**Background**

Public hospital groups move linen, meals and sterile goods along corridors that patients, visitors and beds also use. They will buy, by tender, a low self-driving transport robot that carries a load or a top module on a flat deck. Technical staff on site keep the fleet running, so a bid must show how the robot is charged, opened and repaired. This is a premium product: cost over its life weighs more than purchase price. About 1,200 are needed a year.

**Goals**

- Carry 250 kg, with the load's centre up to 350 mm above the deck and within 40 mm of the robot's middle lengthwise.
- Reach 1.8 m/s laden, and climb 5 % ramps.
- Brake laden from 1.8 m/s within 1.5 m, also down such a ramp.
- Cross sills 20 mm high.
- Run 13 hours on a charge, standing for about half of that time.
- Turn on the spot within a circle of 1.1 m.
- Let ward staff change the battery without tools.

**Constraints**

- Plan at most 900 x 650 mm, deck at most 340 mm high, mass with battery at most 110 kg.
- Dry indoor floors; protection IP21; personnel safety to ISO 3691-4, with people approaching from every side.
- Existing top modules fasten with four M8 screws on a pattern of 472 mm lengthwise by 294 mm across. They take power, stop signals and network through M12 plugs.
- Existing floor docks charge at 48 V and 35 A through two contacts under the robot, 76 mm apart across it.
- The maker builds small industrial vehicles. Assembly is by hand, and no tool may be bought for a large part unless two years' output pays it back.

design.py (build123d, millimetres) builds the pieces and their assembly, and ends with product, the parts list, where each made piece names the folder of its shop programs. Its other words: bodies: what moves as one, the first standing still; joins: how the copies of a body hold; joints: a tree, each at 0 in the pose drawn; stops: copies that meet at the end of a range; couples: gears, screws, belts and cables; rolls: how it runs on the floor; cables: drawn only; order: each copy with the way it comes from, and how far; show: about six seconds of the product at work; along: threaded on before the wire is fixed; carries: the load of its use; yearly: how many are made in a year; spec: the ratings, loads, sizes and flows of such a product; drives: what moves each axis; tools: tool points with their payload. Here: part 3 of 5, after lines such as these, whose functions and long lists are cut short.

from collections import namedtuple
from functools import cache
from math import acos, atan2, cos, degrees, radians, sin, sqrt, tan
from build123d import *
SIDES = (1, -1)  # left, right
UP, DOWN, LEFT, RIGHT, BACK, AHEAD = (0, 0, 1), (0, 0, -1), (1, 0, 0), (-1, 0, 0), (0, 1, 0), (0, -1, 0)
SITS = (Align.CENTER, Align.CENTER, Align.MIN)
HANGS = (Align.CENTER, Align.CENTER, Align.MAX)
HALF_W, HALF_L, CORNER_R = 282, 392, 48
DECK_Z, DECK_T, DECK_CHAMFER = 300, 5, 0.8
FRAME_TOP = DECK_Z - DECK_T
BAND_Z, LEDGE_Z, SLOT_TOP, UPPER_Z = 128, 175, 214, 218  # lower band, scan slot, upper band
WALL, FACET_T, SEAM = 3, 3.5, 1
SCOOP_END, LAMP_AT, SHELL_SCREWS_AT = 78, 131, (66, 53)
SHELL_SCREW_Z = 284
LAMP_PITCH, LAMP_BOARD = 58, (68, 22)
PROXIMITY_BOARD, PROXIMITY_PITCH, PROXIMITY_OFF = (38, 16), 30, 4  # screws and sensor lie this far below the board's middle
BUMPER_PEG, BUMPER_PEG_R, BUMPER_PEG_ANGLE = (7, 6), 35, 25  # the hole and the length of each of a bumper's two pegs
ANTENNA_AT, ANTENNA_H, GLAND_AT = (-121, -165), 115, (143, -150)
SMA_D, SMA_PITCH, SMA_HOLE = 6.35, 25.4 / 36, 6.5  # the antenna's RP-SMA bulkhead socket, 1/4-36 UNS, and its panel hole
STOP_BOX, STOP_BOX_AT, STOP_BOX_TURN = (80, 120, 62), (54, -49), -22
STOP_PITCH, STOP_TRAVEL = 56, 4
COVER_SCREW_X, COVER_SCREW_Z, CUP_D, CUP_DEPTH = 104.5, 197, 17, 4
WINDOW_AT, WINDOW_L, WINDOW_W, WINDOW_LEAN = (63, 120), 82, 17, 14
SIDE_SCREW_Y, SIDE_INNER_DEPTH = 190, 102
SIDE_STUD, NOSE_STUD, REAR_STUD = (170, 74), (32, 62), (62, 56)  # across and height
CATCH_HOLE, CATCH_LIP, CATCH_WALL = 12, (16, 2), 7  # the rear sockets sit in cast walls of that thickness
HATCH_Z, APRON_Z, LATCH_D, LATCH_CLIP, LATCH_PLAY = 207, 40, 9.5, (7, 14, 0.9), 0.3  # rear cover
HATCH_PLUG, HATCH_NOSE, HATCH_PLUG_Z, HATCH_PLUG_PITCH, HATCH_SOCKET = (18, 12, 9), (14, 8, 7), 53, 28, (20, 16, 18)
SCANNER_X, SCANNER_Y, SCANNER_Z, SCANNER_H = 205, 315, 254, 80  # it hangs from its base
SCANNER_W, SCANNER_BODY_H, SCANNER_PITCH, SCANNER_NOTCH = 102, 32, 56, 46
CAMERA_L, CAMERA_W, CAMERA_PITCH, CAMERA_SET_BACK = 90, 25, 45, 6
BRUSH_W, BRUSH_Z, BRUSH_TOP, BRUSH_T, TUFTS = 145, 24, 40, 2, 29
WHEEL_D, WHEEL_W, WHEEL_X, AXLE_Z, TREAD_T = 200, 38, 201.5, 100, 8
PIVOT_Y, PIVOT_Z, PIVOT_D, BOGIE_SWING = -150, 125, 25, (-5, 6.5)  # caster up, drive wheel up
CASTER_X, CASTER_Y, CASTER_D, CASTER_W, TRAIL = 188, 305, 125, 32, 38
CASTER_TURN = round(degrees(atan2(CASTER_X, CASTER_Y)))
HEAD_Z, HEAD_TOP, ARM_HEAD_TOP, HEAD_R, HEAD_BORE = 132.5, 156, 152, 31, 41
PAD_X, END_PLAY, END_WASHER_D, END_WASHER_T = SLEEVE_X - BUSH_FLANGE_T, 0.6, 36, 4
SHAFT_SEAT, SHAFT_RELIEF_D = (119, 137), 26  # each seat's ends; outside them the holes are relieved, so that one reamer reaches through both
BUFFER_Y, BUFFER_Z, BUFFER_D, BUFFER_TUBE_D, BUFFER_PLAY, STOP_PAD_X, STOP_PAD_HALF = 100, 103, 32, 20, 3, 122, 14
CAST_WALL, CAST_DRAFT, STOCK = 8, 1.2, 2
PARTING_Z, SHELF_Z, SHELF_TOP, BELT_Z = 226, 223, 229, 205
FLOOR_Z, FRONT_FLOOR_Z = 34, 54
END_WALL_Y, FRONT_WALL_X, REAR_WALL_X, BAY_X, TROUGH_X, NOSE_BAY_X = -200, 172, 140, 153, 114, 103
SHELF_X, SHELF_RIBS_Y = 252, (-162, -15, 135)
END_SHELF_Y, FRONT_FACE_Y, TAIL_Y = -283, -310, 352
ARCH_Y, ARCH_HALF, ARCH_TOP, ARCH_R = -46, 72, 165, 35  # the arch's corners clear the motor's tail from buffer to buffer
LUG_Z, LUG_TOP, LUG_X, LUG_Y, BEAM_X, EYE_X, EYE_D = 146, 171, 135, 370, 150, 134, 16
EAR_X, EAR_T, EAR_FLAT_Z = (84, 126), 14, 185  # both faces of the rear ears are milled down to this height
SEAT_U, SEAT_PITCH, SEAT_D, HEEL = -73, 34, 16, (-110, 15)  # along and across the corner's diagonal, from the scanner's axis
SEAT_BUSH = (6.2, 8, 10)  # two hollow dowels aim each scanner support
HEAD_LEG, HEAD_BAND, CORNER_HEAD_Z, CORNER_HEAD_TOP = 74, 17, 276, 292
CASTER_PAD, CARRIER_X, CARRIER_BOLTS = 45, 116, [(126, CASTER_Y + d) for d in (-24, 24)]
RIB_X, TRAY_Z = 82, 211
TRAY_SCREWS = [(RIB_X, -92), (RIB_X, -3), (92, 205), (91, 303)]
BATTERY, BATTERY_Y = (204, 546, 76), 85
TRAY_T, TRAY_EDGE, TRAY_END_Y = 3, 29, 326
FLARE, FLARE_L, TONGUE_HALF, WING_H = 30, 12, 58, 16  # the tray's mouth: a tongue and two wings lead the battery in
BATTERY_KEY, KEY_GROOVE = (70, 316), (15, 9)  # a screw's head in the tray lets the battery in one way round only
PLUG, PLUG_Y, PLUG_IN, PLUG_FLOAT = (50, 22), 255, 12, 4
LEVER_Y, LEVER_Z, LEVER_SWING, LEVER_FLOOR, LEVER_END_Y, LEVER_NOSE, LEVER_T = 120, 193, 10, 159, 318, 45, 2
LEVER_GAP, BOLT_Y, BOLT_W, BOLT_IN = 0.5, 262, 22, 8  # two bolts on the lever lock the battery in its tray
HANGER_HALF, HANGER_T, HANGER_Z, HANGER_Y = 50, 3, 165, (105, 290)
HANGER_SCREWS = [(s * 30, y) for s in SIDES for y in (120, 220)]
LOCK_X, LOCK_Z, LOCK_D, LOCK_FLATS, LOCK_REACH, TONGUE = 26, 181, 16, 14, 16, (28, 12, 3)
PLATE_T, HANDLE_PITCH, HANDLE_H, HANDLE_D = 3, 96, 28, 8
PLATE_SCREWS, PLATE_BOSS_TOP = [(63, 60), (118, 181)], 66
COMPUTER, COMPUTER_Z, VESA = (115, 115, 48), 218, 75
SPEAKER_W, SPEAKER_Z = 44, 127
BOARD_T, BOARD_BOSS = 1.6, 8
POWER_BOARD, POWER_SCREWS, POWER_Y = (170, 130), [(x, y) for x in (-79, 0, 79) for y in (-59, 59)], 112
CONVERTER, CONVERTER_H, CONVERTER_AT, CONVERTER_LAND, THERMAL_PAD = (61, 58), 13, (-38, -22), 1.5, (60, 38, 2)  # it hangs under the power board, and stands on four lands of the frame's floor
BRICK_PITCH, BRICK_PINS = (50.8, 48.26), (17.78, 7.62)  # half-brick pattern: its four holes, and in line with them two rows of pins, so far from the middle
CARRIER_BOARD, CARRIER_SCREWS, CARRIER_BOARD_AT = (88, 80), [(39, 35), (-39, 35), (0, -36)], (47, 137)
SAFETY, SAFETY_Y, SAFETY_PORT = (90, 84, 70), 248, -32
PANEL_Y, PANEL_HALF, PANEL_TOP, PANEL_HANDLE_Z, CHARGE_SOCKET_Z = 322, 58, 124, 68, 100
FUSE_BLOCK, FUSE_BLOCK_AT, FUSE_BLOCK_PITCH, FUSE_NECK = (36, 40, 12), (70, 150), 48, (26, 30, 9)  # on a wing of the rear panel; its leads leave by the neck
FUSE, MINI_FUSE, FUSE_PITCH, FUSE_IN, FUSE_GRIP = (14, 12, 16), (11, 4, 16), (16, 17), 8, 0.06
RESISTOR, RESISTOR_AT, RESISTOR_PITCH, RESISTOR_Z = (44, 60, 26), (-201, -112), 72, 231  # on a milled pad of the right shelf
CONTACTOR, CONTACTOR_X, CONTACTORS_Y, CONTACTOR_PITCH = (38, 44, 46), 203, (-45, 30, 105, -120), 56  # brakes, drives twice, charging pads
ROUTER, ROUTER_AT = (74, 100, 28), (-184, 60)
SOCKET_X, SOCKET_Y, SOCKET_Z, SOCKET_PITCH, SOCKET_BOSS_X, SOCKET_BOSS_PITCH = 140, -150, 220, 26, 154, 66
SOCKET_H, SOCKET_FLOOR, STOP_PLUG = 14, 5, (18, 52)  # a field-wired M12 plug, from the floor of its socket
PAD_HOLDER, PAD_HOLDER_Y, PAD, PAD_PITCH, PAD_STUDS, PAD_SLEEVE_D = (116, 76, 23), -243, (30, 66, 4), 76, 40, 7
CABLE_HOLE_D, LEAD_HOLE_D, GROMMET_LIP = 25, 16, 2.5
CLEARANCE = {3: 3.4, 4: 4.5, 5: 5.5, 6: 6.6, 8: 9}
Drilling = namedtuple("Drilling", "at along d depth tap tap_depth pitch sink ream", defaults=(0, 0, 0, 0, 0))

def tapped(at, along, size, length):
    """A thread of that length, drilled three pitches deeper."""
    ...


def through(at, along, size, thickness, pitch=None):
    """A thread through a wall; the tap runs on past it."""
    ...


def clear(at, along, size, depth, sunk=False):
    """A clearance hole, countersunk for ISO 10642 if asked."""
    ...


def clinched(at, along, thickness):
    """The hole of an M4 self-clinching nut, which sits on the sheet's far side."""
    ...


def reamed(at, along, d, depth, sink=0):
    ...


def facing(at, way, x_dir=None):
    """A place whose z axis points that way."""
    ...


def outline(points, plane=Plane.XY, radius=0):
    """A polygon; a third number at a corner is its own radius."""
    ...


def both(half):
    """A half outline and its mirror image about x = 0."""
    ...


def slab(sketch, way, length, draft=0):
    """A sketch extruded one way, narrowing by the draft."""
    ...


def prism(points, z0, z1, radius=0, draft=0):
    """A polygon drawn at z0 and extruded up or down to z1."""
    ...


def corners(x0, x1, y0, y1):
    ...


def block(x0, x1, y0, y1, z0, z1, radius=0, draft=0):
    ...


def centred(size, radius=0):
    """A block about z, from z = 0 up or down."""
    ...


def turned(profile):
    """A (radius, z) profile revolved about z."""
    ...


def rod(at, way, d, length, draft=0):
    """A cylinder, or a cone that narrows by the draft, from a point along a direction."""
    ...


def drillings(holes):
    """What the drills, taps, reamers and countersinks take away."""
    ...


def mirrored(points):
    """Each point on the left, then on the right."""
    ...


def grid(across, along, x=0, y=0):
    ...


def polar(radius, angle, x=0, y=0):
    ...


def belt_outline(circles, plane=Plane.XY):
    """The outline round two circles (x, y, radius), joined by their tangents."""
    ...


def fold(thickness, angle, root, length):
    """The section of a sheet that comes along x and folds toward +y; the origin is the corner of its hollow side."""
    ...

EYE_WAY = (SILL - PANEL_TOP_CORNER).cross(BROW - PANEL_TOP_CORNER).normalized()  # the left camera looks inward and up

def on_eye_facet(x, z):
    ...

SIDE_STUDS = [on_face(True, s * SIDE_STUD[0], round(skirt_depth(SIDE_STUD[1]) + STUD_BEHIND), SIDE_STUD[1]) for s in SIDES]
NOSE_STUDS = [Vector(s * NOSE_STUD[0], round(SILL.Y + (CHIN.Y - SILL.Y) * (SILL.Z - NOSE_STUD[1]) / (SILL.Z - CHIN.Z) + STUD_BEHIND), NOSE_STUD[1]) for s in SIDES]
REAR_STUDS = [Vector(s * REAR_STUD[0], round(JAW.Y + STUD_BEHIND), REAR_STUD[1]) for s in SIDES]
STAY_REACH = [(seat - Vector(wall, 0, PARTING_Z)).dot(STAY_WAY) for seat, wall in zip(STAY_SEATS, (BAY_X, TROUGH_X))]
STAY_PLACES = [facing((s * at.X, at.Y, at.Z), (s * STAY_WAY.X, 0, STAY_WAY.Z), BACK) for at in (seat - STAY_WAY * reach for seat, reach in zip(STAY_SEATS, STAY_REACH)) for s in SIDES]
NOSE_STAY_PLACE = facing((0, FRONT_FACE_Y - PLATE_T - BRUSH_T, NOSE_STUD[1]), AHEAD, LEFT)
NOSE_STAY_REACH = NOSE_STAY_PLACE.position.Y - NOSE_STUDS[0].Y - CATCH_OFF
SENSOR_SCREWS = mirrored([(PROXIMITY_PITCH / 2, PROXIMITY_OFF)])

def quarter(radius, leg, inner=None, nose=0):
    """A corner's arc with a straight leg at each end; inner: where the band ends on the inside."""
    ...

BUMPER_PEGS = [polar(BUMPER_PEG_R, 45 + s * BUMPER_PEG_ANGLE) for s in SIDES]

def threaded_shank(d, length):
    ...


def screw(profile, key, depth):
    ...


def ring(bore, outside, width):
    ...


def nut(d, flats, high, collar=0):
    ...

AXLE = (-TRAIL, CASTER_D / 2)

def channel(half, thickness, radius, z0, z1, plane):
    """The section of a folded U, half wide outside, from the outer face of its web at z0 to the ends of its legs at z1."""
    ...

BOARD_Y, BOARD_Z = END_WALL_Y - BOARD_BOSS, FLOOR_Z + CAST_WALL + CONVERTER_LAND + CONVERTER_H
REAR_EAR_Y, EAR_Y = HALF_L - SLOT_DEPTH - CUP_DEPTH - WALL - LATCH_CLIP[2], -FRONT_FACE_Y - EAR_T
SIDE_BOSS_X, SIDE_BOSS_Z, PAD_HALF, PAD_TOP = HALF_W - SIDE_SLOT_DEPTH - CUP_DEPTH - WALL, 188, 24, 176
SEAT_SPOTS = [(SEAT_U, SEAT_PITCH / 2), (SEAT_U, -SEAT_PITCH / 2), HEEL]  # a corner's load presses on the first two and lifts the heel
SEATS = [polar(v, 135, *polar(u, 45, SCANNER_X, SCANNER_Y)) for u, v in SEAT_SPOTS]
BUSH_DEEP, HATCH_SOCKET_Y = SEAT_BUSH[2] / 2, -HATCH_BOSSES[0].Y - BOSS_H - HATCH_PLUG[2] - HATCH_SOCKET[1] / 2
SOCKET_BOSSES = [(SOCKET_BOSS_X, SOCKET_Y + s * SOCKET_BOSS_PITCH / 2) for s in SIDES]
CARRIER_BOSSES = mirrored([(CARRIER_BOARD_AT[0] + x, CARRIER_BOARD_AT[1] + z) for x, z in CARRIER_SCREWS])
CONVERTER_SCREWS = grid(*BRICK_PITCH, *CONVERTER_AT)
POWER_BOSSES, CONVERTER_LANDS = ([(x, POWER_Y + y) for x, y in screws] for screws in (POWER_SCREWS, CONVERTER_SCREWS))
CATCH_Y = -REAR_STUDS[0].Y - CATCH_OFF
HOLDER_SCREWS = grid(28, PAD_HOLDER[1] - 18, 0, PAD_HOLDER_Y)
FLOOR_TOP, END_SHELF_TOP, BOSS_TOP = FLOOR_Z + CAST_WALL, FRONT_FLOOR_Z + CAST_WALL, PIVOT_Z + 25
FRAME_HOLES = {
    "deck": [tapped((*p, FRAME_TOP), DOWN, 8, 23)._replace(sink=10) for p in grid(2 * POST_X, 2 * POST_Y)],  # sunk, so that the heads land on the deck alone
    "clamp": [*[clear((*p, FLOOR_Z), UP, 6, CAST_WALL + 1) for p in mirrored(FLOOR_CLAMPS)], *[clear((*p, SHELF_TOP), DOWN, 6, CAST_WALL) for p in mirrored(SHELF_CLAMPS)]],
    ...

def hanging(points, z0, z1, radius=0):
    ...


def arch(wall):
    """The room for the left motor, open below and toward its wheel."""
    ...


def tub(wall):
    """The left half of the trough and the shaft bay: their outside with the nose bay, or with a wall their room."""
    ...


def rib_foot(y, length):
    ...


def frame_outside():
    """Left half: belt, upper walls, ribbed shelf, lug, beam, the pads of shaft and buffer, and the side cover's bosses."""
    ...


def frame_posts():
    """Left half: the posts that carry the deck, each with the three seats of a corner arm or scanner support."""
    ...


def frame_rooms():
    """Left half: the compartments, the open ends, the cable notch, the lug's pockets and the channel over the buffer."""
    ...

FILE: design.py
def frame_bosses():
    """Left half: ears, flanges, ribs and bosses that the cores form."""
    x, (stud_x, stud_z), tray = PLATE_SCREWS[0][0], REAR_STUD, TRAY_Z + STOCK
    solids = [block(x - 10, x + 8, FRONT_FACE_Y, FRONT_FACE_Y + EAR_T - 2, FRONT_FLOOR_Z, PLATE_BOSS_TOP), block(stud_x - 9, stud_x + 14, CATCH_Y - CATCH_WALL, CATCH_Y, FLOOR_Z, stud_z + 10)]
    for y, top, root, stock in ((FRONT_FACE_Y, SLOT_TOP, NOSE_BAY_X - 4, 0), (REAR_EAR_Y + STOCK, tray, TROUGH_X - 5, STOCK)):
        ear = [(EAR_X[0], top), (EAR_X[0], LUG_TOP + 16), (root, LUG_TOP - 4), (EAR_X[1], LUG_TOP - 4), (EAR_X[1], top)]
        solids.append(slab(outline(ear, Plane.XZ.offset(-y)), AHEAD if y > 0 else BACK, abs(y) - EAR_Y + stock))
    ribs = [block(RIB_X - 4, RIB_X + 4, ARCH_Y - 54, ARCH_Y + 54, ARCH_TOP - 8, tray, 0, CAST_DRAFT), *[rod((*p, ARCH_TOP - 3), UP, 15, tray - ARCH_TOP + 3, CAST_DRAFT) for p in TRAY_SCREWS[:2]]]
    solids += [rib - arch(0) for rib in ribs]
    x, y = TRAY_SCREWS[2]
    solids += [block(x - 7, TROUGH_X - 3, y - 7, y + 7, tray, TRAY_Z - 18, 0, CAST_DRAFT), block(SHAFT_SEAT[0], BAY_X - 5, PIVOT_Y - 20, PIVOT_Y + 20, BOSS_TOP, PIVOT_Z - 20, 0, CAST_DRAFT)]
    for x, y in SOCKET_BOSSES:
        solids += [block(x - 7, FRONT_WALL_X - 4, y - 7, y + 7, BELT_Z + 1, SOCKET_Z - 3, 0, CAST_DRAFT), rod((x, y, SOCKET_Z - 3), UP, 11, 3 + STOCK, CAST_DRAFT)]
    return solids + [rod((x, y, FLOOR_TOP - 1), UP, 9.5, BOARD_Z - FLOOR_TOP + 1, 3) for x, y in POWER_BOSSES if x >= 0] + [rod((x, BOARD_Y, z), BACK, 7.5, BOARD_BOSS + 5, -4) for x, z in CARRIER_BOSSES if x > 0]


RESISTOR_PAD = grid(RESISTOR[0] + 2, RESISTOR_PITCH + 14, *RESISTOR_AT)[::3]  # two opposite corners


def whole_frame(half, stock=STOCK):
    """Both halves, and what only one side has: long rib feet on the left shelf, the resistor's pad on the right one, and the converter's lands."""
    (x1, y1), (x0, y0) = RESISTOR_PAD
    with BuildPart() as part:
        add([half, half.mirror(Plane.YZ), *[rib_foot(y, 38) for y in SHELF_RIBS_Y[1:]]])
        add([block(x0, x1, y0, y1, SHELF_TOP, RESISTOR_Z + stock, 4, 3), *[rod((*p, FLOOR_TOP), UP, 8, CONVERTER_LAND, 5) for p in CONVERTER_LANDS]])
    return part.part


@cache
def half_casting():
    """Left half of a trough with two motor arches, an end wall, four posts and a shelf along each side."""
    with BuildPart() as part:
        add([tub(0), *frame_outside()])
        split(bisect_by=Plane.YZ, keep=Keep.TOP)
        add(frame_rooms(), mode=Mode.SUBTRACT)
        add(frame_posts() + frame_bosses())
    return part.part


def frame_flats():
    """Left half: what the cutter takes off the top, the seats, the tray's ribs, the latch's ear, the caster pad and the side pads."""
    return [block(-1, HALF_W, -HALF_L, HALF_L, FRAME_TOP, DECK_Z), *[rod((x, j * y, SCANNER_Z), UP, SEAT_D + 1, 5) for j in SIDES for x, y in SEATS],
            *[rod((*p, SOCKET_Z), UP, 12, 5) for p in SOCKET_BOSSES], block(EAR_X[0] - 12, EAR_X[1] + 2, ARCH_Y - 66, REAR_EAR_Y + 4, TRAY_Z, TRAY_Z + 5),
            *[block(EAR_X[0] - 2, EAR_X[1] + 2, y, y + s * 5, EAR_FLAT_Z, TRAY_Z + 5) for y, s in ((REAR_EAR_Y, 1), (EAR_Y, -1))],
            block(CARRIER_X - 1, BEAM_X + 10, CASTER_Y - CASTER_PAD, CASTER_Y + CASTER_PAD, HEAD_TOP, HEAD_TOP - 5, 8),
            block(PAD_X, PAD_X + 8, PIVOT_Y - PAD_HALF - 2, PIVOT_Y + PAD_HALF + 2, PIVOT_Z - PAD_HALF - 2, PAD_TOP),
            block(STOP_PAD_X, STOP_PAD_X + 8, BUFFER_Y - 2 * STOP_PAD_HALF, BUFFER_Y + 2 * STOP_PAD_HALF, BUFFER_Z - STOP_PAD_HALF - 2, BUFFER_Z + STOP_PAD_HALF),
            *[block(SIDE_BOSS_X, SIDE_BOSS_X + 5, y - 9, y + 9, SIDE_BOSS_Z - 2, SLOT_TOP - 2) for y in (-SIDE_SCREW_Y, SIDE_SCREW_Y)]]


def make_frame():
    with BuildPart() as part:
        add(whole_frame(half_casting() - frame_flats(), 0))
        add(drillings([h for holes in FRAME_HOLES.values() for h in holes]), mode=Mode.SUBTRACT)
    return part.part


# ================================================================ Corner arms and scanner supports
HEAD_OUTER, SUPPORT_T, SUPPORT_PARTING, SUPPORT_HALF, SEAT_BORE = CORNER_R - WALL, 6, SCANNER_Z + 3, 52, (11, 12)
RIB_T, RIB_TOP = 7.5, CORNER_HEAD_TOP - 2  # the support's ribs


def diagonal(u, v):
    """u out of the corner from the scanner's axis, v across."""
    return polar(v, 135, *polar(u, 45, SCANNER_X - HALF_W + CORNER_R, SCANNER_Y - HALF_L + CORNER_R))


CORNER_SEATS, SUPPORT_SEATS = ([diagonal(u, s * v) for u, v in SEAT_SPOTS] for s in SIDES)
SUPPORT_POST = (-40, 44)
SUPPORT_POSTS = [diagonal(SUPPORT_POST[0], s * SUPPORT_POST[1]) for s in SIDES]
SCANNER_SCREWS = [diagonal(*p) for p in grid(SCANNER_PITCH, SCANNER_PITCH)]
BUMPER_HOLES = [Drilling((*p, CORNER_HEAD_TOP), DOWN, BUMPER_PEG[0], BUMPER_PEG[1] + 1) for p in BUMPER_PEGS]
SHELL_THREADS = [tapped(*place, 4, 9) for at in SHELL_SCREWS_AT for place in (((CORNER_R - at, HEAD_OUTER, SHELL_SCREW_Z), AHEAD), ((HEAD_OUTER, CORNER_R - at, SHELL_SCREW_Z), RIGHT))]
CORNER_ARM_HOLES = [clear((*p, CORNER_HEAD_TOP), DOWN, 6, CORNER_HEAD_TOP - SCANNER_Z + 1) for p in CORNER_SEATS]
SUPPORT_HOLES = {"seat": [clear((*p, SCANNER_Z), UP, 6, RIB_TOP - SCANNER_Z + 1) for p in SUPPORT_SEATS], "bush": [reamed((*p, SCANNER_Z), UP, SEAT_BUSH[1] + 0.02, BUSH_DEEP + 1, SEAT_BUSH[1] + 1) for p in SUPPORT_SEATS[1:]],
                 "scanner": [clear((*p, SCANNER_Z), UP, 5, SUPPORT_T + 1) for p in SCANNER_SCREWS]}


def head_band():
    return quarter(HEAD_OUTER + STOCK, HEAD_LEG, HEAD_OUTER - HEAD_BAND)


def head_flats():
    """The head is milled on top for the bumper, and round its outside for the upper band."""
    return [prism(quarter(HEAD_OUTER + 8, HEAD_LEG + 4, HEAD_OUTER), SCANNER_Z - 5, DECK_Z), prism(quarter(HEAD_OUTER + 8, HEAD_LEG + 4), CORNER_HEAD_TOP, DECK_Z)]


def heel_web(seats, z):
    """It ties the heel's screw to the seat ahead of it."""
    return belt_outline([(*p, SEAT_D / 2 - 1.5) for p in seats[::2]], Plane.XY.offset(z))


def corner_arm_casting():
    top, foot = CORNER_HEAD_TOP + STOCK, SCANNER_Z - STOCK
    with BuildPart() as part:
        add(hanging([diagonal(*p) for p in corners(SEAT_U, 76, -4, 4)], top, foot + 4))
        split(bisect_by=Plane((*diagonal(SEAT_U + 10, 0), foot + 4), z_dir=(-0.12, -0.12, 1)), keep=Keep.TOP)
        add(hanging(head_band(), top, CORNER_HEAD_Z))
        add(hanging([diagonal(u, s * v) for s in SIDES for u, v in [(SEAT_U - 4, 20), (SEAT_U + 12, 25), (76, 13)][::s]], top, CORNER_HEAD_TOP - 6))
        add(hanging([diagonal(*p) for p in corners(SEAT_U - 4, SEAT_U + 4, -SEAT_PITCH / 2, SEAT_PITCH / 2)], top, foot + 4))
        add(slab(heel_web(CORNER_SEATS, top), DOWN, top - foot - 4, CAST_DRAFT))
        add([rod((*p, top), DOWN, SEAT_D + 1.5, top - foot, CAST_DRAFT) for p in CORNER_SEATS])
    return part.part


def make_corner_arm():
    with BuildPart() as part:
        add(corner_arm_casting())
        add([*head_flats(), block(-150, 60, -150, 60, CORNER_HEAD_TOP, DECK_Z), block(-150, 60, -150, 60, SCANNER_Z, SCANNER_Z - 5)], mode=Mode.SUBTRACT)
        add([rod((*p, CORNER_HEAD_TOP), DOWN, *SEAT_BORE) for p in CORNER_SEATS] + drillings(CORNER_ARM_HOLES + BUMPER_HOLES + SHELL_THREADS), mode=Mode.SUBTRACT)
    return part.part


def support_casting():
    back, outer, edge = CORNER_R - HEAD_LEG, HEAD_OUTER + STOCK, SUPPORT_HALF + 8
    half = [diagonal(SEAT_U - 8.5, -26), diagonal(-50, -edge), diagonal(18, -edge), (HEAD_OUTER - HEAD_BAND, back), (outer, back)]
    plate = [*half, (outer, outer, outer), *[(y, x) for x, y in reversed(half)]]
    with BuildPart() as part:
        add([hanging(plate, SUPPORT_PARTING, z) for z in (SCANNER_Z - STOCK, SCANNER_Z + SUPPORT_T)])
        add(hanging(head_band(), SUPPORT_PARTING, CORNER_HEAD_TOP + STOCK))
        add([rod((*p, SUPPORT_PARTING), UP, 15, FRAME_TOP + STOCK - SUPPORT_PARTING, CAST_DRAFT) for p in SUPPORT_POSTS])
        add([hanging([diagonal(*p) for p in corners(-44, 12, s * (SUPPORT_HALF + 0.5), s * (edge - 0.5))], SUPPORT_PARTING, SCANNER_Z - 24, 2) for s in SIDES])
        ribs = [*[corners(SEAT_U, 60, (s * SEAT_PITCH - RIB_T) / 2, (s * SEAT_PITCH + RIB_T) / 2) for s in SIDES], corners(SEAT_U - RIB_T / 2, SEAT_U + RIB_T / 2, -SEAT_PITCH / 2, SEAT_PITCH / 2),
                corners(SUPPORT_POST[0] - RIB_T / 2, SUPPORT_POST[0] + RIB_T / 2, -SUPPORT_POST[1], SUPPORT_POST[1])]
        add([hanging([diagonal(*p) for p in rib], SUPPORT_PARTING, RIB_TOP - 1) for rib in ribs])
        add([slab(heel_web(SUPPORT_SEATS, SUPPORT_PARTING), way, high, CAST_DRAFT) for way, high in ((UP, RIB_TOP - 1 - SUPPORT_PARTING), (DOWN, SUPPORT_PARTING - SCANNER_Z + STOCK))])
        add([rod((*p, SUPPORT_PARTING), UP, SEAT_D + 0.5, RIB_TOP - SUPPORT_PARTING, CAST_DRAFT) for p in SUPPORT_SEATS])
        add(rod((*SUPPORT_SEATS[2], SUPPORT_PARTING), DOWN, SEAT_D + 0.5, SUPPORT_PARTING - SCANNER_Z + STOCK, CAST_DRAFT))
    return part.part


def make_scanner_support():
    with BuildPart() as part:
        add(support_casting())
        add([*head_flats(), block(-150, 60, -150, 60, FRAME_TOP, DECK_Z), prism([diagonal(*p) for p in corners(HEEL[0] - SEAT_D, 100, -SUPPORT_HALF, SUPPORT_HALF)], SCANNER_Z, SCANNER_Z - 5)], mode=Mode.SUBTRACT)
        add([rod((*p, CORNER_HEAD_TOP), DOWN, *SEAT_BORE) for p in SUPPORT_SEATS], mode=Mode.SUBTRACT)
        add(drillings([*[h for holes in SUPPORT_HOLES.values() for h in holes], *BUMPER_HOLES, *SHELL_THREADS]), mode=Mode.SUBTRACT)
    return part.part


# ================================================================ Battery tray and lever
TRAY_TOP, TRAY_HALF, TRAY_FRONT = TRAY_Z + TRAY_T, BATTERY[0] / 2 + 0.5 + TRAY_T, BATTERY_Y - BATTERY[1] / 2 + 2
TRAY_HOLES = [clear((*p, TRAY_TOP), DOWN, 4, TRAY_T, True) for p in [*mirrored(TRAY_SCREWS), *HANGER_SCREWS]]
HANGER_HOLES = [*[clinched((*p, TRAY_Z), DOWN, HANGER_T) for p in HANGER_SCREWS], *[Drilling((s * HANGER_HALF, LEVER_Y, LEVER_Z), (-s, 0, 0), 6.1, HANGER_T) for s in SIDES]]
PLUG_HOLES = [clinched((s * (PLUG[0] / 2 + 6), PLUG_Y, LEVER_FLOOR + LEVER_T), DOWN, LEVER_T) for s in SIDES]
LEVER_HALF, LEVER_PIN_D, TONGUE_Y = HANGER_HALF + LEVER_GAP + LEVER_T, 8, LEVER_END_Y - LEVER_T - LOCK_REACH
TONGUE_BACK = -LEVER_T - LOCK_REACH - TONGUE[2]


def plug_window():
    return block(-PLUG[0] / 2 - 3, PLUG[0] / 2 + 3, PLUG_Y - PLUG[1] / 2 - 4, PLUG_Y + PLUG[1] / 2 + 8, TRAY_Z - HANGER_T, TRAY_TOP, 3)


def bolt_slots(ahead, z0, z1):
    """Room for the lever's two bolts, which swing back as they go down."""
    return [block(s * (LEVER_HALF - LEVER_T - 2), s * (LEVER_HALF + 2), BOLT_Y - ahead, BOLT_Y + BOLT_W + 5, z0, z1, 0.5) for s in SIDES]


def make_battery_tray(holes=True):
    with BuildPart() as part:
        extrude(channel(TRAY_HALF, TRAY_T, TRAY_T, TRAY_Z, TRAY_Z + TRAY_EDGE, Plane.XZ.offset(-TRAY_FRONT)), amount=TRAY_END_Y - TRAY_FRONT, dir=BACK)
        flare, crease = fold(TRAY_T, FLARE, 2 * TRAY_T, FLARE_L), TRAY_END_Y + TRAY_T
        extrude(outline(flare, Plane((0, crease, TRAY_Z), x_dir=BACK, z_dir=RIGHT)), amount=TONGUE_HALF, both=True)
        for s in SIDES:
            extrude(outline(flare, Plane((s * TRAY_HALF, crease, TRAY_Z + TRAY_EDGE), x_dir=BACK, z_dir=(0, 0, -s))), amount=WING_H, dir=DOWN)
        add(rod((*BATTERY_KEY, TRAY_Z), UP, 8.4, TRAY_T), mode=Mode.SUBTRACT)
        add([plug_window(), *bolt_slots(2, TRAY_Z, TRAY_TOP), *[block(-55, 55, y, y + 110, TRAY_Z, TRAY_TOP, 15) for y in (-160, -25)], *drillings(TRAY_HOLES * holes)], mode=Mode.SUBTRACT)
    return part.part


def make_lever_hanger(holes=True):
    """Carries the lever's pivots; the lock's tongue lies across one of its two fingers, and reaches 4 past it."""
    (y0, y1), finger = HANGER_Y, LOCK_Z - TONGUE[1] / 2
    cheek = [(y0, TRAY_Z), (y0, LEVER_Z - 14, 4), (y1 - 60, HANGER_Z), (TONGUE_Y + 4, HANGER_Z, 2), (TONGUE_Y + 4, finger, 2), (y1, finger, 2), (y1, TRAY_Z)]
    with BuildPart() as part:
        extrude(channel(HANGER_HALF, HANGER_T, HANGER_T, TRAY_Z, HANGER_Z, Plane.XZ), amount=HALF_L, dir=BACK)
        extrude(outline(cheek, Plane.YZ), amount=HANGER_HALF, both=True, mode=Mode.INTERSECT)
        add([plug_window(), *drillings(HANGER_HOLES * holes)], mode=Mode.SUBTRACT)
    return part.part


def lock_barrel(length, play=0):
    """Two flats keep the lock from turning in its hole."""
    half = (LOCK_FLATS + play) / 2
    with BuildPart() as part:
        Cylinder((LOCK_D + play) / 2, length, align=HANGS)
        add(block(-LOCK_D, LOCK_D, -half, half, 0, -length), mode=Mode.INTERSECT)
    return part.part


def make_battery_lever(holes=True):
    """Lifts the plug and two bolts into the battery; its noses meet the tray when it is fully down."""
    swing, web, end = radians(LEVER_SWING), PLUG_Y - 50, LEVER_END_Y - 10
    nose = LEVER_Z + (TRAY_Z - LEVER_Z - LEVER_NOSE * sin(swing)) / cos(swing)
    tip = TRAY_TOP + BOLT_IN
    under_tongue = LOCK_Z - TONGUE[1] / 2 - 2
    bolt = [(BOLT_Y + BOLT_W, under_tongue, 6), (BOLT_Y + BOLT_W, tip, 3), (BOLT_Y + 3, tip), (BOLT_Y, tip - 4), (BOLT_Y, LEVER_Z - 2, 3)]
    cheek = [(LEVER_Y - LEVER_NOSE, nose), (LEVER_Y - LEVER_NOSE, nose - 12, 3), (LEVER_Y, LEVER_Z - 18), (web, LEVER_FLOOR + 10), (web, LEVER_FLOOR), (end, LEVER_FLOOR), (end, under_tongue, 3), *bolt, (LEVER_Y + 12, nose)]
    t, grip = LEVER_T, HANGER_HALF - 6
    with BuildPart() as part:
        extrude(channel(LEVER_HALF, t, t, LEVER_FLOOR, tip, Plane.XZ), amount=HALF_L, dir=BACK)
        extrude(outline(cheek, Plane.YZ), amount=LEVER_HALF, both=True, mode=Mode.INTERSECT)
        lip = [(end, LEVER_FLOOR), (LEVER_END_Y, LEVER_FLOOR, 2 * t), (LEVER_END_Y, LOCK_Z + 18), (LEVER_END_Y - t, LOCK_Z + 18), (LEVER_END_Y - t, LEVER_FLOOR + t, t), (end, LEVER_FLOOR + t)]
        extrude(outline(lip, Plane.YZ), amount=grip, both=True)
        add([rod((-LEVER_HALF, LEVER_Y, LEVER_Z), LEFT, LEVER_PIN_D + 0.25, 2 * LEVER_HALF), LOCK_PLACE * lock_barrel(t, 0.3),
             block(-19, 19, PLUG_Y - 7, PLUG_Y + 7, LEVER_FLOOR, LEVER_FLOOR + t, 5), *drillings(PLUG_HOLES * holes)], mode=Mode.SUBTRACT)
    return part.part


def make_lever_screw():
    shoulder = LEVER_T + 2 * LEVER_GAP
    return screw([*threaded_shank(6, 11), (3, 0), (LEVER_PIN_D / 2, 0), (LEVER_PIN_D / 2, shoulder), (6.5, shoulder), (6.5, shoulder + 5.5), (0, shoulder + 5.5)], 4, 3.3)


def footed(size, pitch, way, radius=3):
    """A bought box that stands on z = 0, with a 3 mm foot at each end for an M4 screw."""
    spots = [(s * pitch / 2 * way[0], s * pitch / 2 * way[1]) for s in SIDES]
    with BuildPart() as part:
        add(block(-size[0] / 2, size[0] / 2, -size[1] / 2, size[1] / 2, 0, size[2], radius))
        extrude(belt_outline([(*p, 5.5) for p in spots]), amount=3, dir=UP)
        add([rod((*p, 0), UP, CLEARANCE[4], 3) for p in spots], mode=Mode.SUBTRACT)
    return part.part


def make_battery_plug():
    with BuildPart() as part:
        add(footed((*PLUG, TRAY_TOP + PLUG_IN - LEVER_FLOOR - LEVER_T), PLUG[0] + 12, LEFT))
        chamfer(part.faces().sort_by(Axis.Z)[-1].edges(), 1.5)
    return part.part


def make_battery():
    width, length, high = BATTERY
    with BuildPart() as part:
        Box(width, length, high, align=SITS)
        fillet(part.edges().filter_by(Axis.Y), 5)
        chamfer(part.faces().sort_by(Axis.Y)[0].edges(), 3)
        add(block(BATTERY_KEY[0] - KEY_GROOVE[0] / 2, BATTERY_KEY[0] + KEY_GROOVE[0] / 2, -length, BATTERY_KEY[1] - BATTERY_Y + 9, 0, KEY_GROOVE[1], 6), mode=Mode.SUBTRACT)
        add(block(-PLUG[0] / 2 - 0.3, PLUG[0] / 2 + 0.3, PLUG_Y - BATTERY_Y - PLUG[1] / 2 - 0.3, PLUG_Y - BATTERY_Y + PLUG[1] / 2 + PLUG_FLOAT, 0, PLUG_IN), mode=Mode.SUBTRACT)
        add([Pos(0, -BATTERY_Y) * slot for slot in bolt_slots(0.8, 0, BOLT_IN + 2)], mode=Mode.SUBTRACT)
        add(block(-50, 50, length / 2 - 22, length / 2 + 10, 18, high - 18, 6), mode=Mode.SUBTRACT)  # grip
        add(rod((-50, length / 2 - 6, high / 2), LEFT, 10, 100))
    return part.part


def make_lock_body():
    """z = 0 lies on the lever's lip."""
    with BuildPart() as part:
        add([turned([(0, 3), (10, 3, 1), (10, 0), (0, 0)]), lock_barrel(LEVER_T + LOCK_REACH - 0.05)])
        add(rod((0, 0, 3), DOWN, 8.1, 30), mode=Mode.SUBTRACT)
    return part.part


def make_lock_knob():
    with BuildPart() as part:
        add(turned([(0, 7), (9, 7), (9, 3.05), (4, 3.05), (4, -LEVER_T - LOCK_REACH), (0, -LEVER_T - LOCK_REACH)]))
        add([block(-13, 13, -2.5, 2.5, 6, 18, 2), block(-3, 3, -3, 3, -LEVER_T - LOCK_REACH, TONGUE_BACK + 0.3, 1.5)])
        add(rod((0, 0, TONGUE_BACK), UP, 4, 10), mode=Mode.SUBTRACT)
    return part.part


def make_lock_tongue():
    length, width, thick = TONGUE
    with BuildPart() as part:
        add(block(-width / 2, length, -width / 2, width / 2, TONGUE_BACK, TONGUE_BACK + thick, 1.5))
        add(block(-3.03, 3.03, -3.03, 3.03, TONGUE_BACK, 0, 1.4), mode=Mode.SUBTRACT)
    return part.part


# ================================================================ Front and rear compartments
PLATE_Y, HANDLE_Z, NOSE_CABLE_HOLE = FRONT_FACE_Y - PLATE_T, 196, (72, 186)
COMPUTER_SCREWS = grid(VESA, VESA, 0, COMPUTER_Z)
PLATE_HOLES = [*[clear((s * HANDLE_PITCH / 2, FRONT_FACE_Y, HANDLE_Z), AHEAD, 4, PLATE_T, True) for s in SIDES],
               *[clinched((0, PLATE_Y, SPEAKER_Z + s * (SPEAKER_W / 2 + 6)), BACK, PLATE_T) for s in SIDES]]


def camera_screws(s):
    return [camera_plane(s).from_local_coords((d * CAMERA_PITCH / 2, 0, 0)) for d in SIDES]

def make_front_plate(holes=True):
    """Carries cameras, computer, loudspeaker, brush and the front handle."""
    camera, wing, t = camera_plane(1), 30, PLATE_T
    angle = acos(-camera.z_dir.Y)
    out = Vector(-camera.z_dir.X, 0, -camera.z_dir.Z).normalized()
    reach = (PLATE_Y - camera.origin.Y) / sin(angle)
    hinge_line = Plane(camera.origin - (out * cos(angle) + Vector(AHEAD) * sin(angle)) * reach, x_dir=out, z_dir=out.cross(Vector(AHEAD)))
    root = 2 * t
    section = fold(t, degrees(angle), root, reach + 18)
    low, high = sorted(((p.X, p.Z) for p in (hinge_line.from_local_coords((-root + 1, 0, s * (wing + 3))) for s in SIDES)), key=lambda p: p[1])
    (x0, z0), (x1, _), top = PLATE_SCREWS[0], PLATE_SCREWS[1], COMPUTER_Z + VESA / 2 + 12
    half = [(x0 + 9, z0 - 9, 4), (x0 + 9, z0 + 9, 3), (low[0] + 12, z0 + 9, 8), low, high, (high[0] + 3, LUG_TOP + 2, 2), (x1 + 8, LUG_TOP + 2, 4), (x1 + 8, SLOT_TOP - 4, 4), (VESA / 2 + 18, SLOT_TOP - 4, 6), (VESA / 2 + 18, top, 6)]
    with BuildPart() as part:
        extrude(outline(section, hinge_line), amount=wing, both=True)
        add([rod(p, -camera.z_dir, CLEARANCE[3], t) for p in camera_screws(1)], mode=Mode.SUBTRACT)
        mirror(about=Plane.YZ)
        extrude(outline(both(half), Plane.XZ.offset(-FRONT_FACE_Y)), amount=t, dir=AHEAD)
        for size, spots in ((5, mirrored(PLATE_SCREWS)), (6, mirrored([(COVER_SCREW_X, COVER_SCREW_Z)])), (4, COMPUTER_SCREWS)):
            add([rod((x, PLATE_Y, z), BACK, CLEARANCE[size], t) for x, z in spots], mode=Mode.SUBTRACT)
        add([*[rod((x, PLATE_Y, z), BACK, LEAD_HOLE_D, t) for x, z in mirrored([NOSE_CABLE_HOLE])], *drillings(PLATE_HOLES * holes)], mode=Mode.SUBTRACT)
    return part.part


PANEL_T = 3
PANEL_HOLES = [clinched((x + s * pitch / 2, PANEL_Y, z), AHEAD, PANEL_T) for (x, z), pitch in (((0, CHARGE_SOCKET_Z), 56), (FUSE_BLOCK_AT, FUSE_BLOCK_PITCH)) for s in SIDES]
FUSE_SPOTS = dict(zip(("pads", "socket", "drives", "converter"), grid(*FUSE_PITCH)))


def make_rear_panel(holes=True):
    """Carries the charging socket, the rear handle, and on a wing beside the lever the fuse block."""
    t, toe, (x, z), half = PANEL_T, PANEL_Y - 26, FUSE_BLOCK_AT, FUSE_BLOCK_PITCH / 2 + 7
    wing = [(x - half, PANEL_TOP - 30), (PANEL_HALF, PANEL_TOP - 30), (x + 6, PANEL_TOP - 6), (x + half, z - 4, 6), (x + half, z + FUSE_BLOCK[1] / 2, 6), (x - half, z + FUSE_BLOCK[1] / 2, 6)]
    section = [(toe, FLOOR_TOP), (PANEL_Y, FLOOR_TOP, 2 * t), (PANEL_Y, PANEL_TOP), (PANEL_Y - t, PANEL_TOP), (PANEL_Y - t, FLOOR_TOP + t, t), (toe, FLOOR_TOP + t)]
    with BuildPart() as part:
        extrude(outline(section, Plane.YZ), amount=PANEL_HALF, both=True)
        extrude(outline(wing, Plane.XZ.offset(-PANEL_Y)), amount=t, dir=AHEAD)
        add(FUSE_PLACE * centred((FUSE_NECK[0] + 0.6, FUSE_NECK[1] + 0.6, -t), 3), mode=Mode.SUBTRACT)
        add([rod(h.at, UP, CLEARANCE[5], t) for h in FRAME_HOLES["rear panel"]], mode=Mode.SUBTRACT)
        add([rod((s * HANDLE_PITCH / 2, PANEL_Y, PANEL_HANDLE_Z), AHEAD, CLEARANCE[4], t) for s in SIDES], mode=Mode.SUBTRACT)
        add([rod((0, PANEL_Y, CHARGE_SOCKET_Z), AHEAD, 26, t), *drillings(PANEL_HOLES * holes)], mode=Mode.SUBTRACT)
    return part.part


def make_handle():
    with BuildPart() as part:
        with BuildLine(Plane.XZ) as path:
            FilletPolyline(*both([(HANDLE_PITCH / 2, 0), (HANDLE_PITCH / 2, HANDLE_H - HANDLE_D / 2)]), radius=10)
        with BuildSketch(Plane((HANDLE_PITCH / 2, 0, 0))):
            Circle(HANDLE_D / 2)
        sweep(path=path.line)
        add([rod((s * HANDLE_PITCH / 2, 0, 0), UP, 4, 10) for s in SIDES], mode=Mode.SUBTRACT)
    return part.part


def make_charging_socket():
    with BuildPart() as part:
        add(footed((44, 32, 16), 56, LEFT, 6))
        add(rod((0, 0, 0), DOWN, 25, 14))
        add([rod((s * 10, 0, 16), DOWN, 12, 13) for s in SIDES], mode=Mode.SUBTRACT)
    return part.part


def make_fuse_block():
    """z = 0 lies on the panel."""
    with BuildPart() as part:
        add([footed(FUSE_BLOCK, FUSE_BLOCK_PITCH, LEFT, 6), centred((*FUSE_NECK[:2], -FUSE_NECK[2]), 3)])
        for use, at in FUSE_SPOTS.items():
            wide, thick, high = MINI_FUSE if use == "converter" else FUSE
            add(Pos(*at, FUSE_BLOCK[2] - FUSE_IN) * centred((wide, thick - FUSE_GRIP, high), 1), mode=Mode.SUBTRACT)
    return part.part


def make_brake_resistor():
    """It lies on its pad in thermal paste."""
    with BuildPart() as part:
        add(footed(RESISTOR, RESISTOR_PITCH, BACK))
        add([rod((s * 11, 0, RESISTOR[2]), UP, 9, 5) for s in SIDES])
    return part.part


def make_computer():
    width, high, deep = COMPUTER
    with BuildPart() as part:
        add(block(-width / 2, width / 2, -high / 2, high / 2, 0, deep, 6))
        with Locations((0, 0, deep)):
            with GridLocations(8, 1, 13, 1):
                Box(4.5, high, 9, align=HANGS, mode=Mode.SUBTRACT)
        add([rod((*p, 0), UP, 4, 9) for p in grid(VESA, VESA)], mode=Mode.SUBTRACT)  # VESA 75
    return part.part


def make_loudspeaker():
    with BuildPart() as part:
        add(footed((SPEAKER_W, SPEAKER_W, 18), SPEAKER_W + 12, BACK, 8))
        add(rod((0, 0, 18), DOWN, SPEAKER_W - 8, 5, 65), mode=Mode.SUBTRACT)
    return part.part


def make_safety_controller():
    with BuildPart() as part:
        add(footed(SAFETY, SAFETY[0] + 12, LEFT))
        with Locations((0, 0, SAFETY[2])):
            with GridLocations(SAFETY[0] / 4, SAFETY[1] - 16, 4, 2):
                Box(18, 10, 8, align=HANGS, mode=Mode.SUBTRACT)  # plug-in terminals
            with Locations((SAFETY_PORT, 0)):
                Box(12, 14, 12, align=HANGS, mode=Mode.SUBTRACT)  # RJ45
    return part.part


def make_contactor():
    with BuildPart() as part:
        add(footed(CONTACTOR, CONTACTOR_PITCH, BACK, 12))
        add([rod((0, s * 11, CONTACTOR[2]), UP, 10, 6) for s in SIDES])
    return part.part


def make_router():
    with BuildPart() as part:
        add(footed(ROUTER, ROUTER[1] + 12, BACK))
        with Locations((-ROUTER[0] / 2, 0, 13)):
            with GridLocations(1, 18, 1, 5):
                Box(20, 14, 12, mode=Mode.SUBTRACT)  # RJ45
    return part.part


SOCKET_THREADS = [through((SOCKET_X - SOCKET_BOSS_X, k * SOCKET_PITCH, PLATE_T), DOWN, 12, PLATE_T, 1) for k in (-1, 0, 1)]


def make_socket_plate(holes=True):
    """Under each deck lid: three M12 sockets for a top module."""
    with BuildPart() as part:
        add(block(SOCKET_X - SOCKET_BOSS_X - 14, 6.5, -SOCKET_BOSS_PITCH / 2 - 7, SOCKET_BOSS_PITCH / 2 + 7, 0, PLATE_T, 4))
        add([rod((0, s * SOCKET_BOSS_PITCH / 2, 0), UP, CLEARANCE[4], PLATE_T) for s in SIDES] + drillings(SOCKET_THREADS * holes), mode=Mode.SUBTRACT)
    return part.part


def make_module_socket():
    with BuildPart() as part:
        add(nut(8, 16, 4))
        add(turned([(0, -10), (6, -10), (6, 0), (7, 0), (7, SOCKET_H), (6, SOCKET_H), (6, SOCKET_FLOOR), (0, SOCKET_FLOOR)]))
    return part.part


def make_stop_plug():
    """z = 0 lies on the floor of its socket."""
    r, long, nose = STOP_PLUG[0] / 2, STOP_PLUG[1], SOCKET_H - SOCKET_FLOOR + 1
    return turned([(0, 0), (6, 0), (6, nose), (r, nose), (r, long - 12), (r - 2.5, long - 10), (r - 2.5, long), (3.1, long), (3.1, long - 4), (0, long - 4)])


def make_hatch_socket():
    """Its eight contacts grip the plug's pins from the side, so they don't push the cover out, and wipe them for 5 mm."""
    width, high, deep = HATCH_NOSE
    with BuildPart() as part:
        add(footed(HATCH_SOCKET, HATCH_SOCKET[0] + 12, LEFT, 2))
        add(facing((0, HATCH_SOCKET[1] / 2, HATCH_PLUG_Z - FLOOR_TOP), AHEAD, LEFT) * centred((width + 0.4, high + 0.4, deep + 0.5), 1), mode=Mode.SUBTRACT)
    return part.part


def make_hatch_plug():
    """z = 0 lies on the cover's bosses."""
    with BuildPart() as part:
        add([centred(HATCH_PLUG, 2), Pos(0, 0, HATCH_PLUG[2]) * centred(HATCH_NOSE, 1.5)])
        chamfer(part.faces().sort_by(Axis.Z)[-1].edges(), 1)
        extrude(belt_outline([(s * HATCH_PLUG_PITCH / 2, 0, 4.5) for s in SIDES]), amount=2, dir=UP)
        add([rod((s * HATCH_PLUG_PITCH / 2, 0, 0), UP, CLEARANCE[3], 2) for s in SIDES], mode=Mode.SUBTRACT)
    return part.part


PAD_Z = FRONT_FLOOR_Z - PAD_HOLDER[2]
PAD_HOLES = [clear((0, s * PAD_STUDS / 2, 0), UP, 4, PAD[2], True) for s in SIDES]


def make_pad_holder():
    """Keeps the two charging pads off the frame; z = 0 lies on the pads."""
    width, length, high = PAD_HOLDER
    with BuildPart() as part:
        add(block(-width / 2, width / 2, -length / 2, length / 2, high, 0, 8, 3))
        add(block(WALL - width / 2, width / 2 - WALL, WALL - length / 2, length / 2 - WALL, high, WALL, 5, 3), mode=Mode.SUBTRACT)
        add(block(-1.2, 1.2, 2.2 - length / 2, length / 2 - 2.2, WALL, high - 2, 0, 0.6))
        for x, y in HOLDER_SCREWS:
            add(Pos(x, y - PAD_HOLDER_Y, WALL) * turned([(1.5, 0), (4.4, 0), (4, high - WALL), (1.7, high - WALL)]))
        add([rod((*p, 0), UP, PAD_SLEEVE_D + 0.3, WALL) for p in grid(PAD_PITCH, PAD_STUDS)], mode=Mode.SUBTRACT)
    return part.part


def make_charging_pad(holes=True):
    with BuildPart() as part:
        add(block(-PAD[0] / 2, PAD[0] / 2, -PAD[1] / 2, PAD[1] / 2, 0, PAD[2], 6))
        add(drillings(PAD_HOLES) if holes else [], mode=Mode.SUBTRACT)
    return part.part


def make_cover_latch():
    """Its split barb springs out behind the frame's ear; the button lets it go. A clip behind the wall keeps it in the cover."""
    groove, clip = LATCH_CLIP[0] / 2, WALL + LATCH_CLIP[2]
    grip = REAR_EAR_Y - EAR_Y + clip + LATCH_PLAY
    with BuildPart() as part:
        add(turned([(0, 6), (4.5, 6), (4.5, 3.5), (7.5, 3.5, 1), (7.5, 0), (LATCH_D / 2, 0), (LATCH_D / 2, -WALL), (groove, -WALL), (groove, -clip), (4.1, -clip), (4.1, -grip), (4.7, -grip), (3.4, -grip - 4),
                    (2.6, -grip - 4), (3, -6), (0, -6)]))
        add([block(-6, 6, -1, 1, -6.5, -30), block(-1, 1, -6, 6, -6.5, -30)], mode=Mode.SUBTRACT)
    return part.part


def make_latch_clip():
    with BuildPart() as part:
        add(ring(*LATCH_CLIP))
        Box(10, LATCH_CLIP[0] - 1.1, LATCH_CLIP[2], align=(Align.MIN, Align.CENTER, Align.MIN), mode=Mode.SUBTRACT)
    return part.part


def make_panel_button():
    return turned([(0, -16), (5, -16), (5, -11), (6, -11), (6, 0), (7, 0), (7, 2, 0.8), (4.5, 2), (4.5, 3), (0, 3)])


def make_rotary_switch():
    with BuildPart() as part:
        add(turned([(0, -24), (7, -24), (7, -12), (8, -12), (8, 0), (9.5, 0), (9.5, 3, 1), (0, 3)]))
        add(block(-6, 6, -1.5, 1.5, 3, 7, 1))
    return part.part


# ================================================================ Circuit boards
def board(size, screws, pegs=()):
    with BuildPart() as part:
        add(block(-size[0] / 2, size[0] / 2, -size[1] / 2, size[1] / 2, 0, BOARD_T))
        add([rod((*p, 0), UP, d, BOARD_T) for p, d in [*[(p, 3.2) for p in screws], *pegs]], mode=Mode.SUBTRACT)
    return part.part


def make_lamp_board():
    return board(LAMP_BOARD, mirrored([(LAMP_PITCH / 2, 0)]))


def make_proximity_board():
    return board(PROXIMITY_BOARD, SENSOR_SCREWS)


def make_power_board():
    return board(POWER_BOARD, POWER_SCREWS + CONVERTER_SCREWS, [(p, 2.4) for p in grid(2 * BRICK_PINS[0], BRICK_PITCH[1], *CONVERTER_AT)[::2]])


def make_carrier_board():
    return board(CARRIER_BOARD, CARRIER_SCREWS, [((s * 10.87, CARRIER_PLUGS["motor"][1] - 3.18), 3) for s in SIDES])  # the pegs of a Mega-Fit socket


SERVO, SERVO_AT = (47, 30), (0, 0)
# The middle of each socket on its board
POWER_PLUGS = {"battery": (66, 0), "socket": (36, 52), "drives": (61, 52), "pads": (66, -40), "pack": (14, 50), "safety": (-12, 50), "rear": (-30, 50), "left": (-46, 50), "right": (-62, 50),
               "computer": (-14, 34), "front": (-30, 34), "modules": (-46, 34), "router": (-62, 34), "brakes": (-77, 34), "dock": (46, -40), "resistor": (70, 37), "power": (1, 34)}
CARRIER_PLUGS = {"motor": (0, 28), "in": (-25, 27), "out": (25, 27), "supply": (-20, -28), "brake": (4, -26), "encoder": (24, -28)}
CHAIN_PITCH, EYE_PITCH, EYE_SOCKET_Y, STRIP_SOCKET = 16, 10.5, 4, (0, -7)  # the two bus sockets of a lamp board and of a proximity board; the lamp board's socket for a strip
POLE_PITCH, HEAVY_PITCH = 7.2, 10.9  # the poles of an XT60 and of an XT90 plug


def finned(size, high, fins, base):
    with BuildPart() as part:
        add(block(-size[0] / 2, size[0] / 2, -size[1] / 2, size[1] / 2, 0, high, 1.5))
        with Locations((0, 0, high)):
            with GridLocations(size[0] / (fins + 1), 1, fins, 1):
                Box(size[0] / (fins + 1) - 2, size[1], high - base, align=HANGS, mode=Mode.SUBTRACT)
    return part.part


def make_motor_controller():
    """It is soldered to its board, and carries its own heat sink."""
    return finned(SERVO, 26, 7, 13)


def make_converter():
    """z = 0 is its baseplate."""
    with BuildPart() as part:
        add(centred((*CONVERTER, CONVERTER_H), 1.5))
        add([rod((*p, 0), UP, CLEARANCE[3], CONVERTER_H) for p in grid(*BRICK_PITCH)], mode=Mode.SUBTRACT)
    return part.part


def make_thermal_pad():
    """Squeezed by a quarter between the converter and the frame's floor. Pad, floor and casting come to 0.9 K/W, so the converter's 20 W of loss at full load raise it by 18 K."""
    return centred(THERMAL_PAD)


def status_strip(length):
    with BuildPart() as part:
        Box(length, 10, 1.2, align=SITS)
        with GridLocations(30, 1, length // 30, 1):
            Box(5, 5, 2.8, align=SITS)
    return part.part


def make_front_strip():
    return status_strip(270)


def make_end_strip():
    return status_strip(210)


def make_side_strip():
    return status_strip(420)


# ================================================================ Bought units that show
def make_scanner():
    """z = 0 is its base, by which it hangs; +x points out of the corner."""
    half = SCANNER_W / 2
    with BuildPart() as part:
        add(prism([(-half, -half, 6), (half, -half, half - 1), (half, half, half - 1), (-half, half, 6)], 0, -SCANNER_BODY_H))
        add(block(-half - 10, -half, -6, 26, -SCANNER_BODY_H + 2, -4, 2))  # system plug
        add([rod((*p, 0), DOWN, 5, 9) for p in grid(SCANNER_PITCH, SCANNER_PITCH)], mode=Mode.SUBTRACT)
    return part.part


def make_scanner_hood():
    neck, top = -SCANNER_BODY_H, -SCANNER_BODY_H - 12
    return turned([(0, neck), (37, neck), (37, top), (32, top), (43, 7 - SCANNER_H, 8), (43, -SCANNER_H, 2), (0, -SCANNER_H)])


LENSES = [(31, 9), (9, 13), (-18, 9), (-33, 7)]  # place along the camera, diameter


def make_camera():
    """Its back lies on z = 0, and x runs up its length."""
    with BuildPart() as part:
        with BuildSketch():
            SlotOverall(CAMERA_L, CAMERA_W)
        extrude(amount=CAMERA_W)
        with BuildSketch(Plane.XY.offset(CAMERA_W)):
            SlotOverall(CAMERA_L - 6, CAMERA_W - 6)
        extrude(amount=-2, mode=Mode.SUBTRACT)
        add([rod((s * CAMERA_PITCH / 2, 0, 0), UP, 3, 4) for s in SIDES], mode=Mode.SUBTRACT)
        for x, d in LENSES:
            add(rod((x, 0, CAMERA_W - 2), UP, d, 2))
            add(rod((x, 0, CAMERA_W), DOWN, d - 4, 6, 8), mode=Mode.SUBTRACT)
    return part.part


def make_camera_glass():
    with BuildPart() as part:
        with BuildSketch(Plane.XY.offset(CAMERA_W - 2)):
            SlotOverall(CAMERA_L - 6, CAMERA_W - 6)
        extrude(amount=1.8)
        add([rod((x, 0, CAMERA_W - 2), UP, d, 2) for x, d in LENSES], mode=Mode.SUBTRACT)
    return part.part


def camera_plane(s):
    """The back of a camera, square behind its window."""
    flip = lambda v: Vector(s * v.X, v.Y, v.Z)
    middle = on_eye_facet(*WINDOW_AT)
    along = on_eye_facet(*polar(1, 90 - WINDOW_LEAN, *WINDOW_AT)) - middle
    return Plane(flip(middle + Vector(0, CAMERA_SET_BACK / -EYE_WAY.Y, 0) - EYE_WAY * CAMERA_W), x_dir=flip(along), z_dir=flip(EYE_WAY))


def make_brush():
    """A strip brush with a flange; y = 0 lies on the front plate."""
    with BuildPart() as part:
        extrude(outline([(0, 72), (-BRUSH_T, 72), (-BRUSH_T, 46), (-18, 46), (-18, BRUSH_TOP), (-17, BRUSH_TOP), (-18, BRUSH_Z), (-11, BRUSH_Z), (-12, BRUSH_TOP), (0, BRUSH_TOP)], Plane.YZ), amount=BRUSH_W / 2, both=True)
        with Locations((0, 0, BRUSH_TOP)):
            with GridLocations(BRUSH_W / TUFTS, 1, TUFTS - 1, 1):
                Box(0.5, 40, BRUSH_TOP - BRUSH_Z, align=HANGS, mode=Mode.SUBTRACT)
        add([rod((x, 0, z), AHEAD, CLEARANCE[5], BRUSH_T) for x, z in mirrored(PLATE_SCREWS[:1])], mode=Mode.SUBTRACT)
    return part.part


def make_antenna():
    return turned([(0, -7), (SMA_D / 2, -7), (SMA_D / 2, 0), (4.5, 0), (4.5, 24), (3.3, 60), (3.3, ANTENNA_H, 3), (0, ANTENNA_H)])


def make_gland():
    with BuildPart() as part:
        add(nut(6, 13, 4))
        add(turned([(3.2, -7), (5, -7), (5, 0), (6, 0), (6, 20, 2), (3.2, 20)]))
        add(rod((0, 0, -7), UP, 6.4, 30), mode=Mode.SUBTRACT)
    return part.part


def make_stop_box():
    width, length, high = STOP_BOX
    with BuildPart() as part:
        extrude(outline(both([(width / 2, 0), (width / 2, high - 10, 3), (width / 2 - 20, high, 3)]), Plane.XZ), amount=length / 2, both=True)
        add([rod((0, s * STOP_PITCH / 2, high), DOWN, 22, 30) for s in SIDES], mode=Mode.SUBTRACT)  # 22 mm panel holes
    return part.part


def make_stop_box_inlet():
    with BuildPart() as part:
        extrude(outline(both([(31, 0), (31, 43, 30.5)]), Plane.XZ), amount=6, dir=AHEAD)
        add(rod((0, -6, 14), AHEAD, 15, 10))
    return part.part


def make_reset_button():
    return turned([(0, -30), (11, -30), (11, 0), (14.5, 0), (14.5, 7, 2), (11.5, 7), (11.5, 6), (0, 6)])


def make_stop_collar():
    return turned([(0, -30), (11, -30), (11, 0), (15, 0), (15, 11), (8.1, 11), (8.1, -STOP_TRAVEL), (0, -STOP_TRAVEL)])


def make_stop_button():
    return turned([(0, 0), (8, 0), (8, 11 + STOP_TRAVEL), (15.5, 11 + STOP_TRAVEL), (17.5, 32), (19.5, 36), (19.5, 42, 2.5), (8, 45), (0, 45)])


# ================================================================ Places
def side_frame(s):
    return Rot(0, 0, 90 * s)


REAR = Rot(0, 0, 180)
FACES = [(Location(), False), (REAR, False), (side_frame(1), True), (side_frame(-1), True)]  # front, rear, left, right
# Front left and rear right carry the scanners.
CORNERS = [Pos(i * (HALF_W - CORNER_R), j * (HALF_L - CORNER_R)) * Rot(0, 0, turn) for i, j, turn in ((1, -1, 270), (-1, 1, 90), (-1, -1, 180), (1, 1, 0))]
SCANNERS = [corner * Pos(*diagonal(0, 0), SCANNER_Z) * Rot(0, 0, 45) for corner in CORNERS[:2]]
CASTERS = [Pos(s * CASTER_X, j * CASTER_Y) * Rot(0, 0, s * (90 + j * (90 - CASTER_TURN))) for j in (-1, 1) for s in SIDES]  # front left, front right, rear left, rear right
CASTER_WHEELS = [caster * facing((AXLE[0], 0, AXLE[1]), AHEAD, LEFT) for caster in CASTERS]
WHEEL_SIDES = [wheel * flip for wheel in CASTER_WHEELS for flip in (Location(), Rot(180, 0, 0))]
BOLT_SIDES = [WHEEL_SIDES[2 * k + (k % 2 == 0)] for k in range(4)]  # the left casters carry their nuts on the other side
STOP_PLACE = Pos(*STOP_BOX_AT, DECK_Z) * Rot(0, 0, STOP_BOX_TURN)
STOP_BUTTON_PLACE = STOP_PLACE * Pos(0, STOP_PITCH / 2, STOP_BOX[2])
LOCK_PLACE = facing((LOCK_X, LEVER_END_Y, LOCK_Z), BACK, LEFT)
FUSE_PLACE = facing((FUSE_BLOCK_AT[0], PANEL_Y, FUSE_BLOCK_AT[1]), BACK, RIGHT)
FUSE_PLACES = {use: FUSE_PLACE * Pos(*at, FUSE_BLOCK[2] - FUSE_IN) for use, at in FUSE_SPOTS.items()}
STUD_PLACES = [frame * facing(end, BACK) for (frame, _), ends in zip(FACES, (NOSE_STUDS, REAR_STUDS, SIDE_STUDS, SIDE_STUDS)) for end in ends]
CATCH_PLACES = [*[NOSE_STAY_PLACE * Pos(s * NOSE_STUD[0], 0, NOSE_STAY_REACH) for s in SIDES], *[place * Pos(0, 0, STAY_REACH[k // 2]) for k, place in enumerate(STAY_PLACES)]]
CARRIER_PLACES = [facing((s * CARRIER_BOARD_AT[0], BOARD_Y, CARRIER_BOARD_AT[1]), AHEAD, LEFT) for s in SIDES]
POWER_PLACE = Pos(0, POWER_Y, BOARD_Z)
SOCKET_PLACES = [Pos(s * SOCKET_BOSS_X, SOCKET_Y, SOCKET_Z) * Rot(0, 0, 90 - 90 * s) for s in SIDES]
PAD_PLACES = [Pos(s * PAD_PITCH / 2, PAD_HOLDER_Y, PAD_Z - PAD[2]) for s in SIDES]


def axles(x, y=0, z=AXLE_Z, turn=0):
    """A place on each side of the robot, with z pointing outward."""
    return [facing((s * x, y, z), (s, 0, 0), BACK) * Rot(0, 0, turn) for s in SIDES]
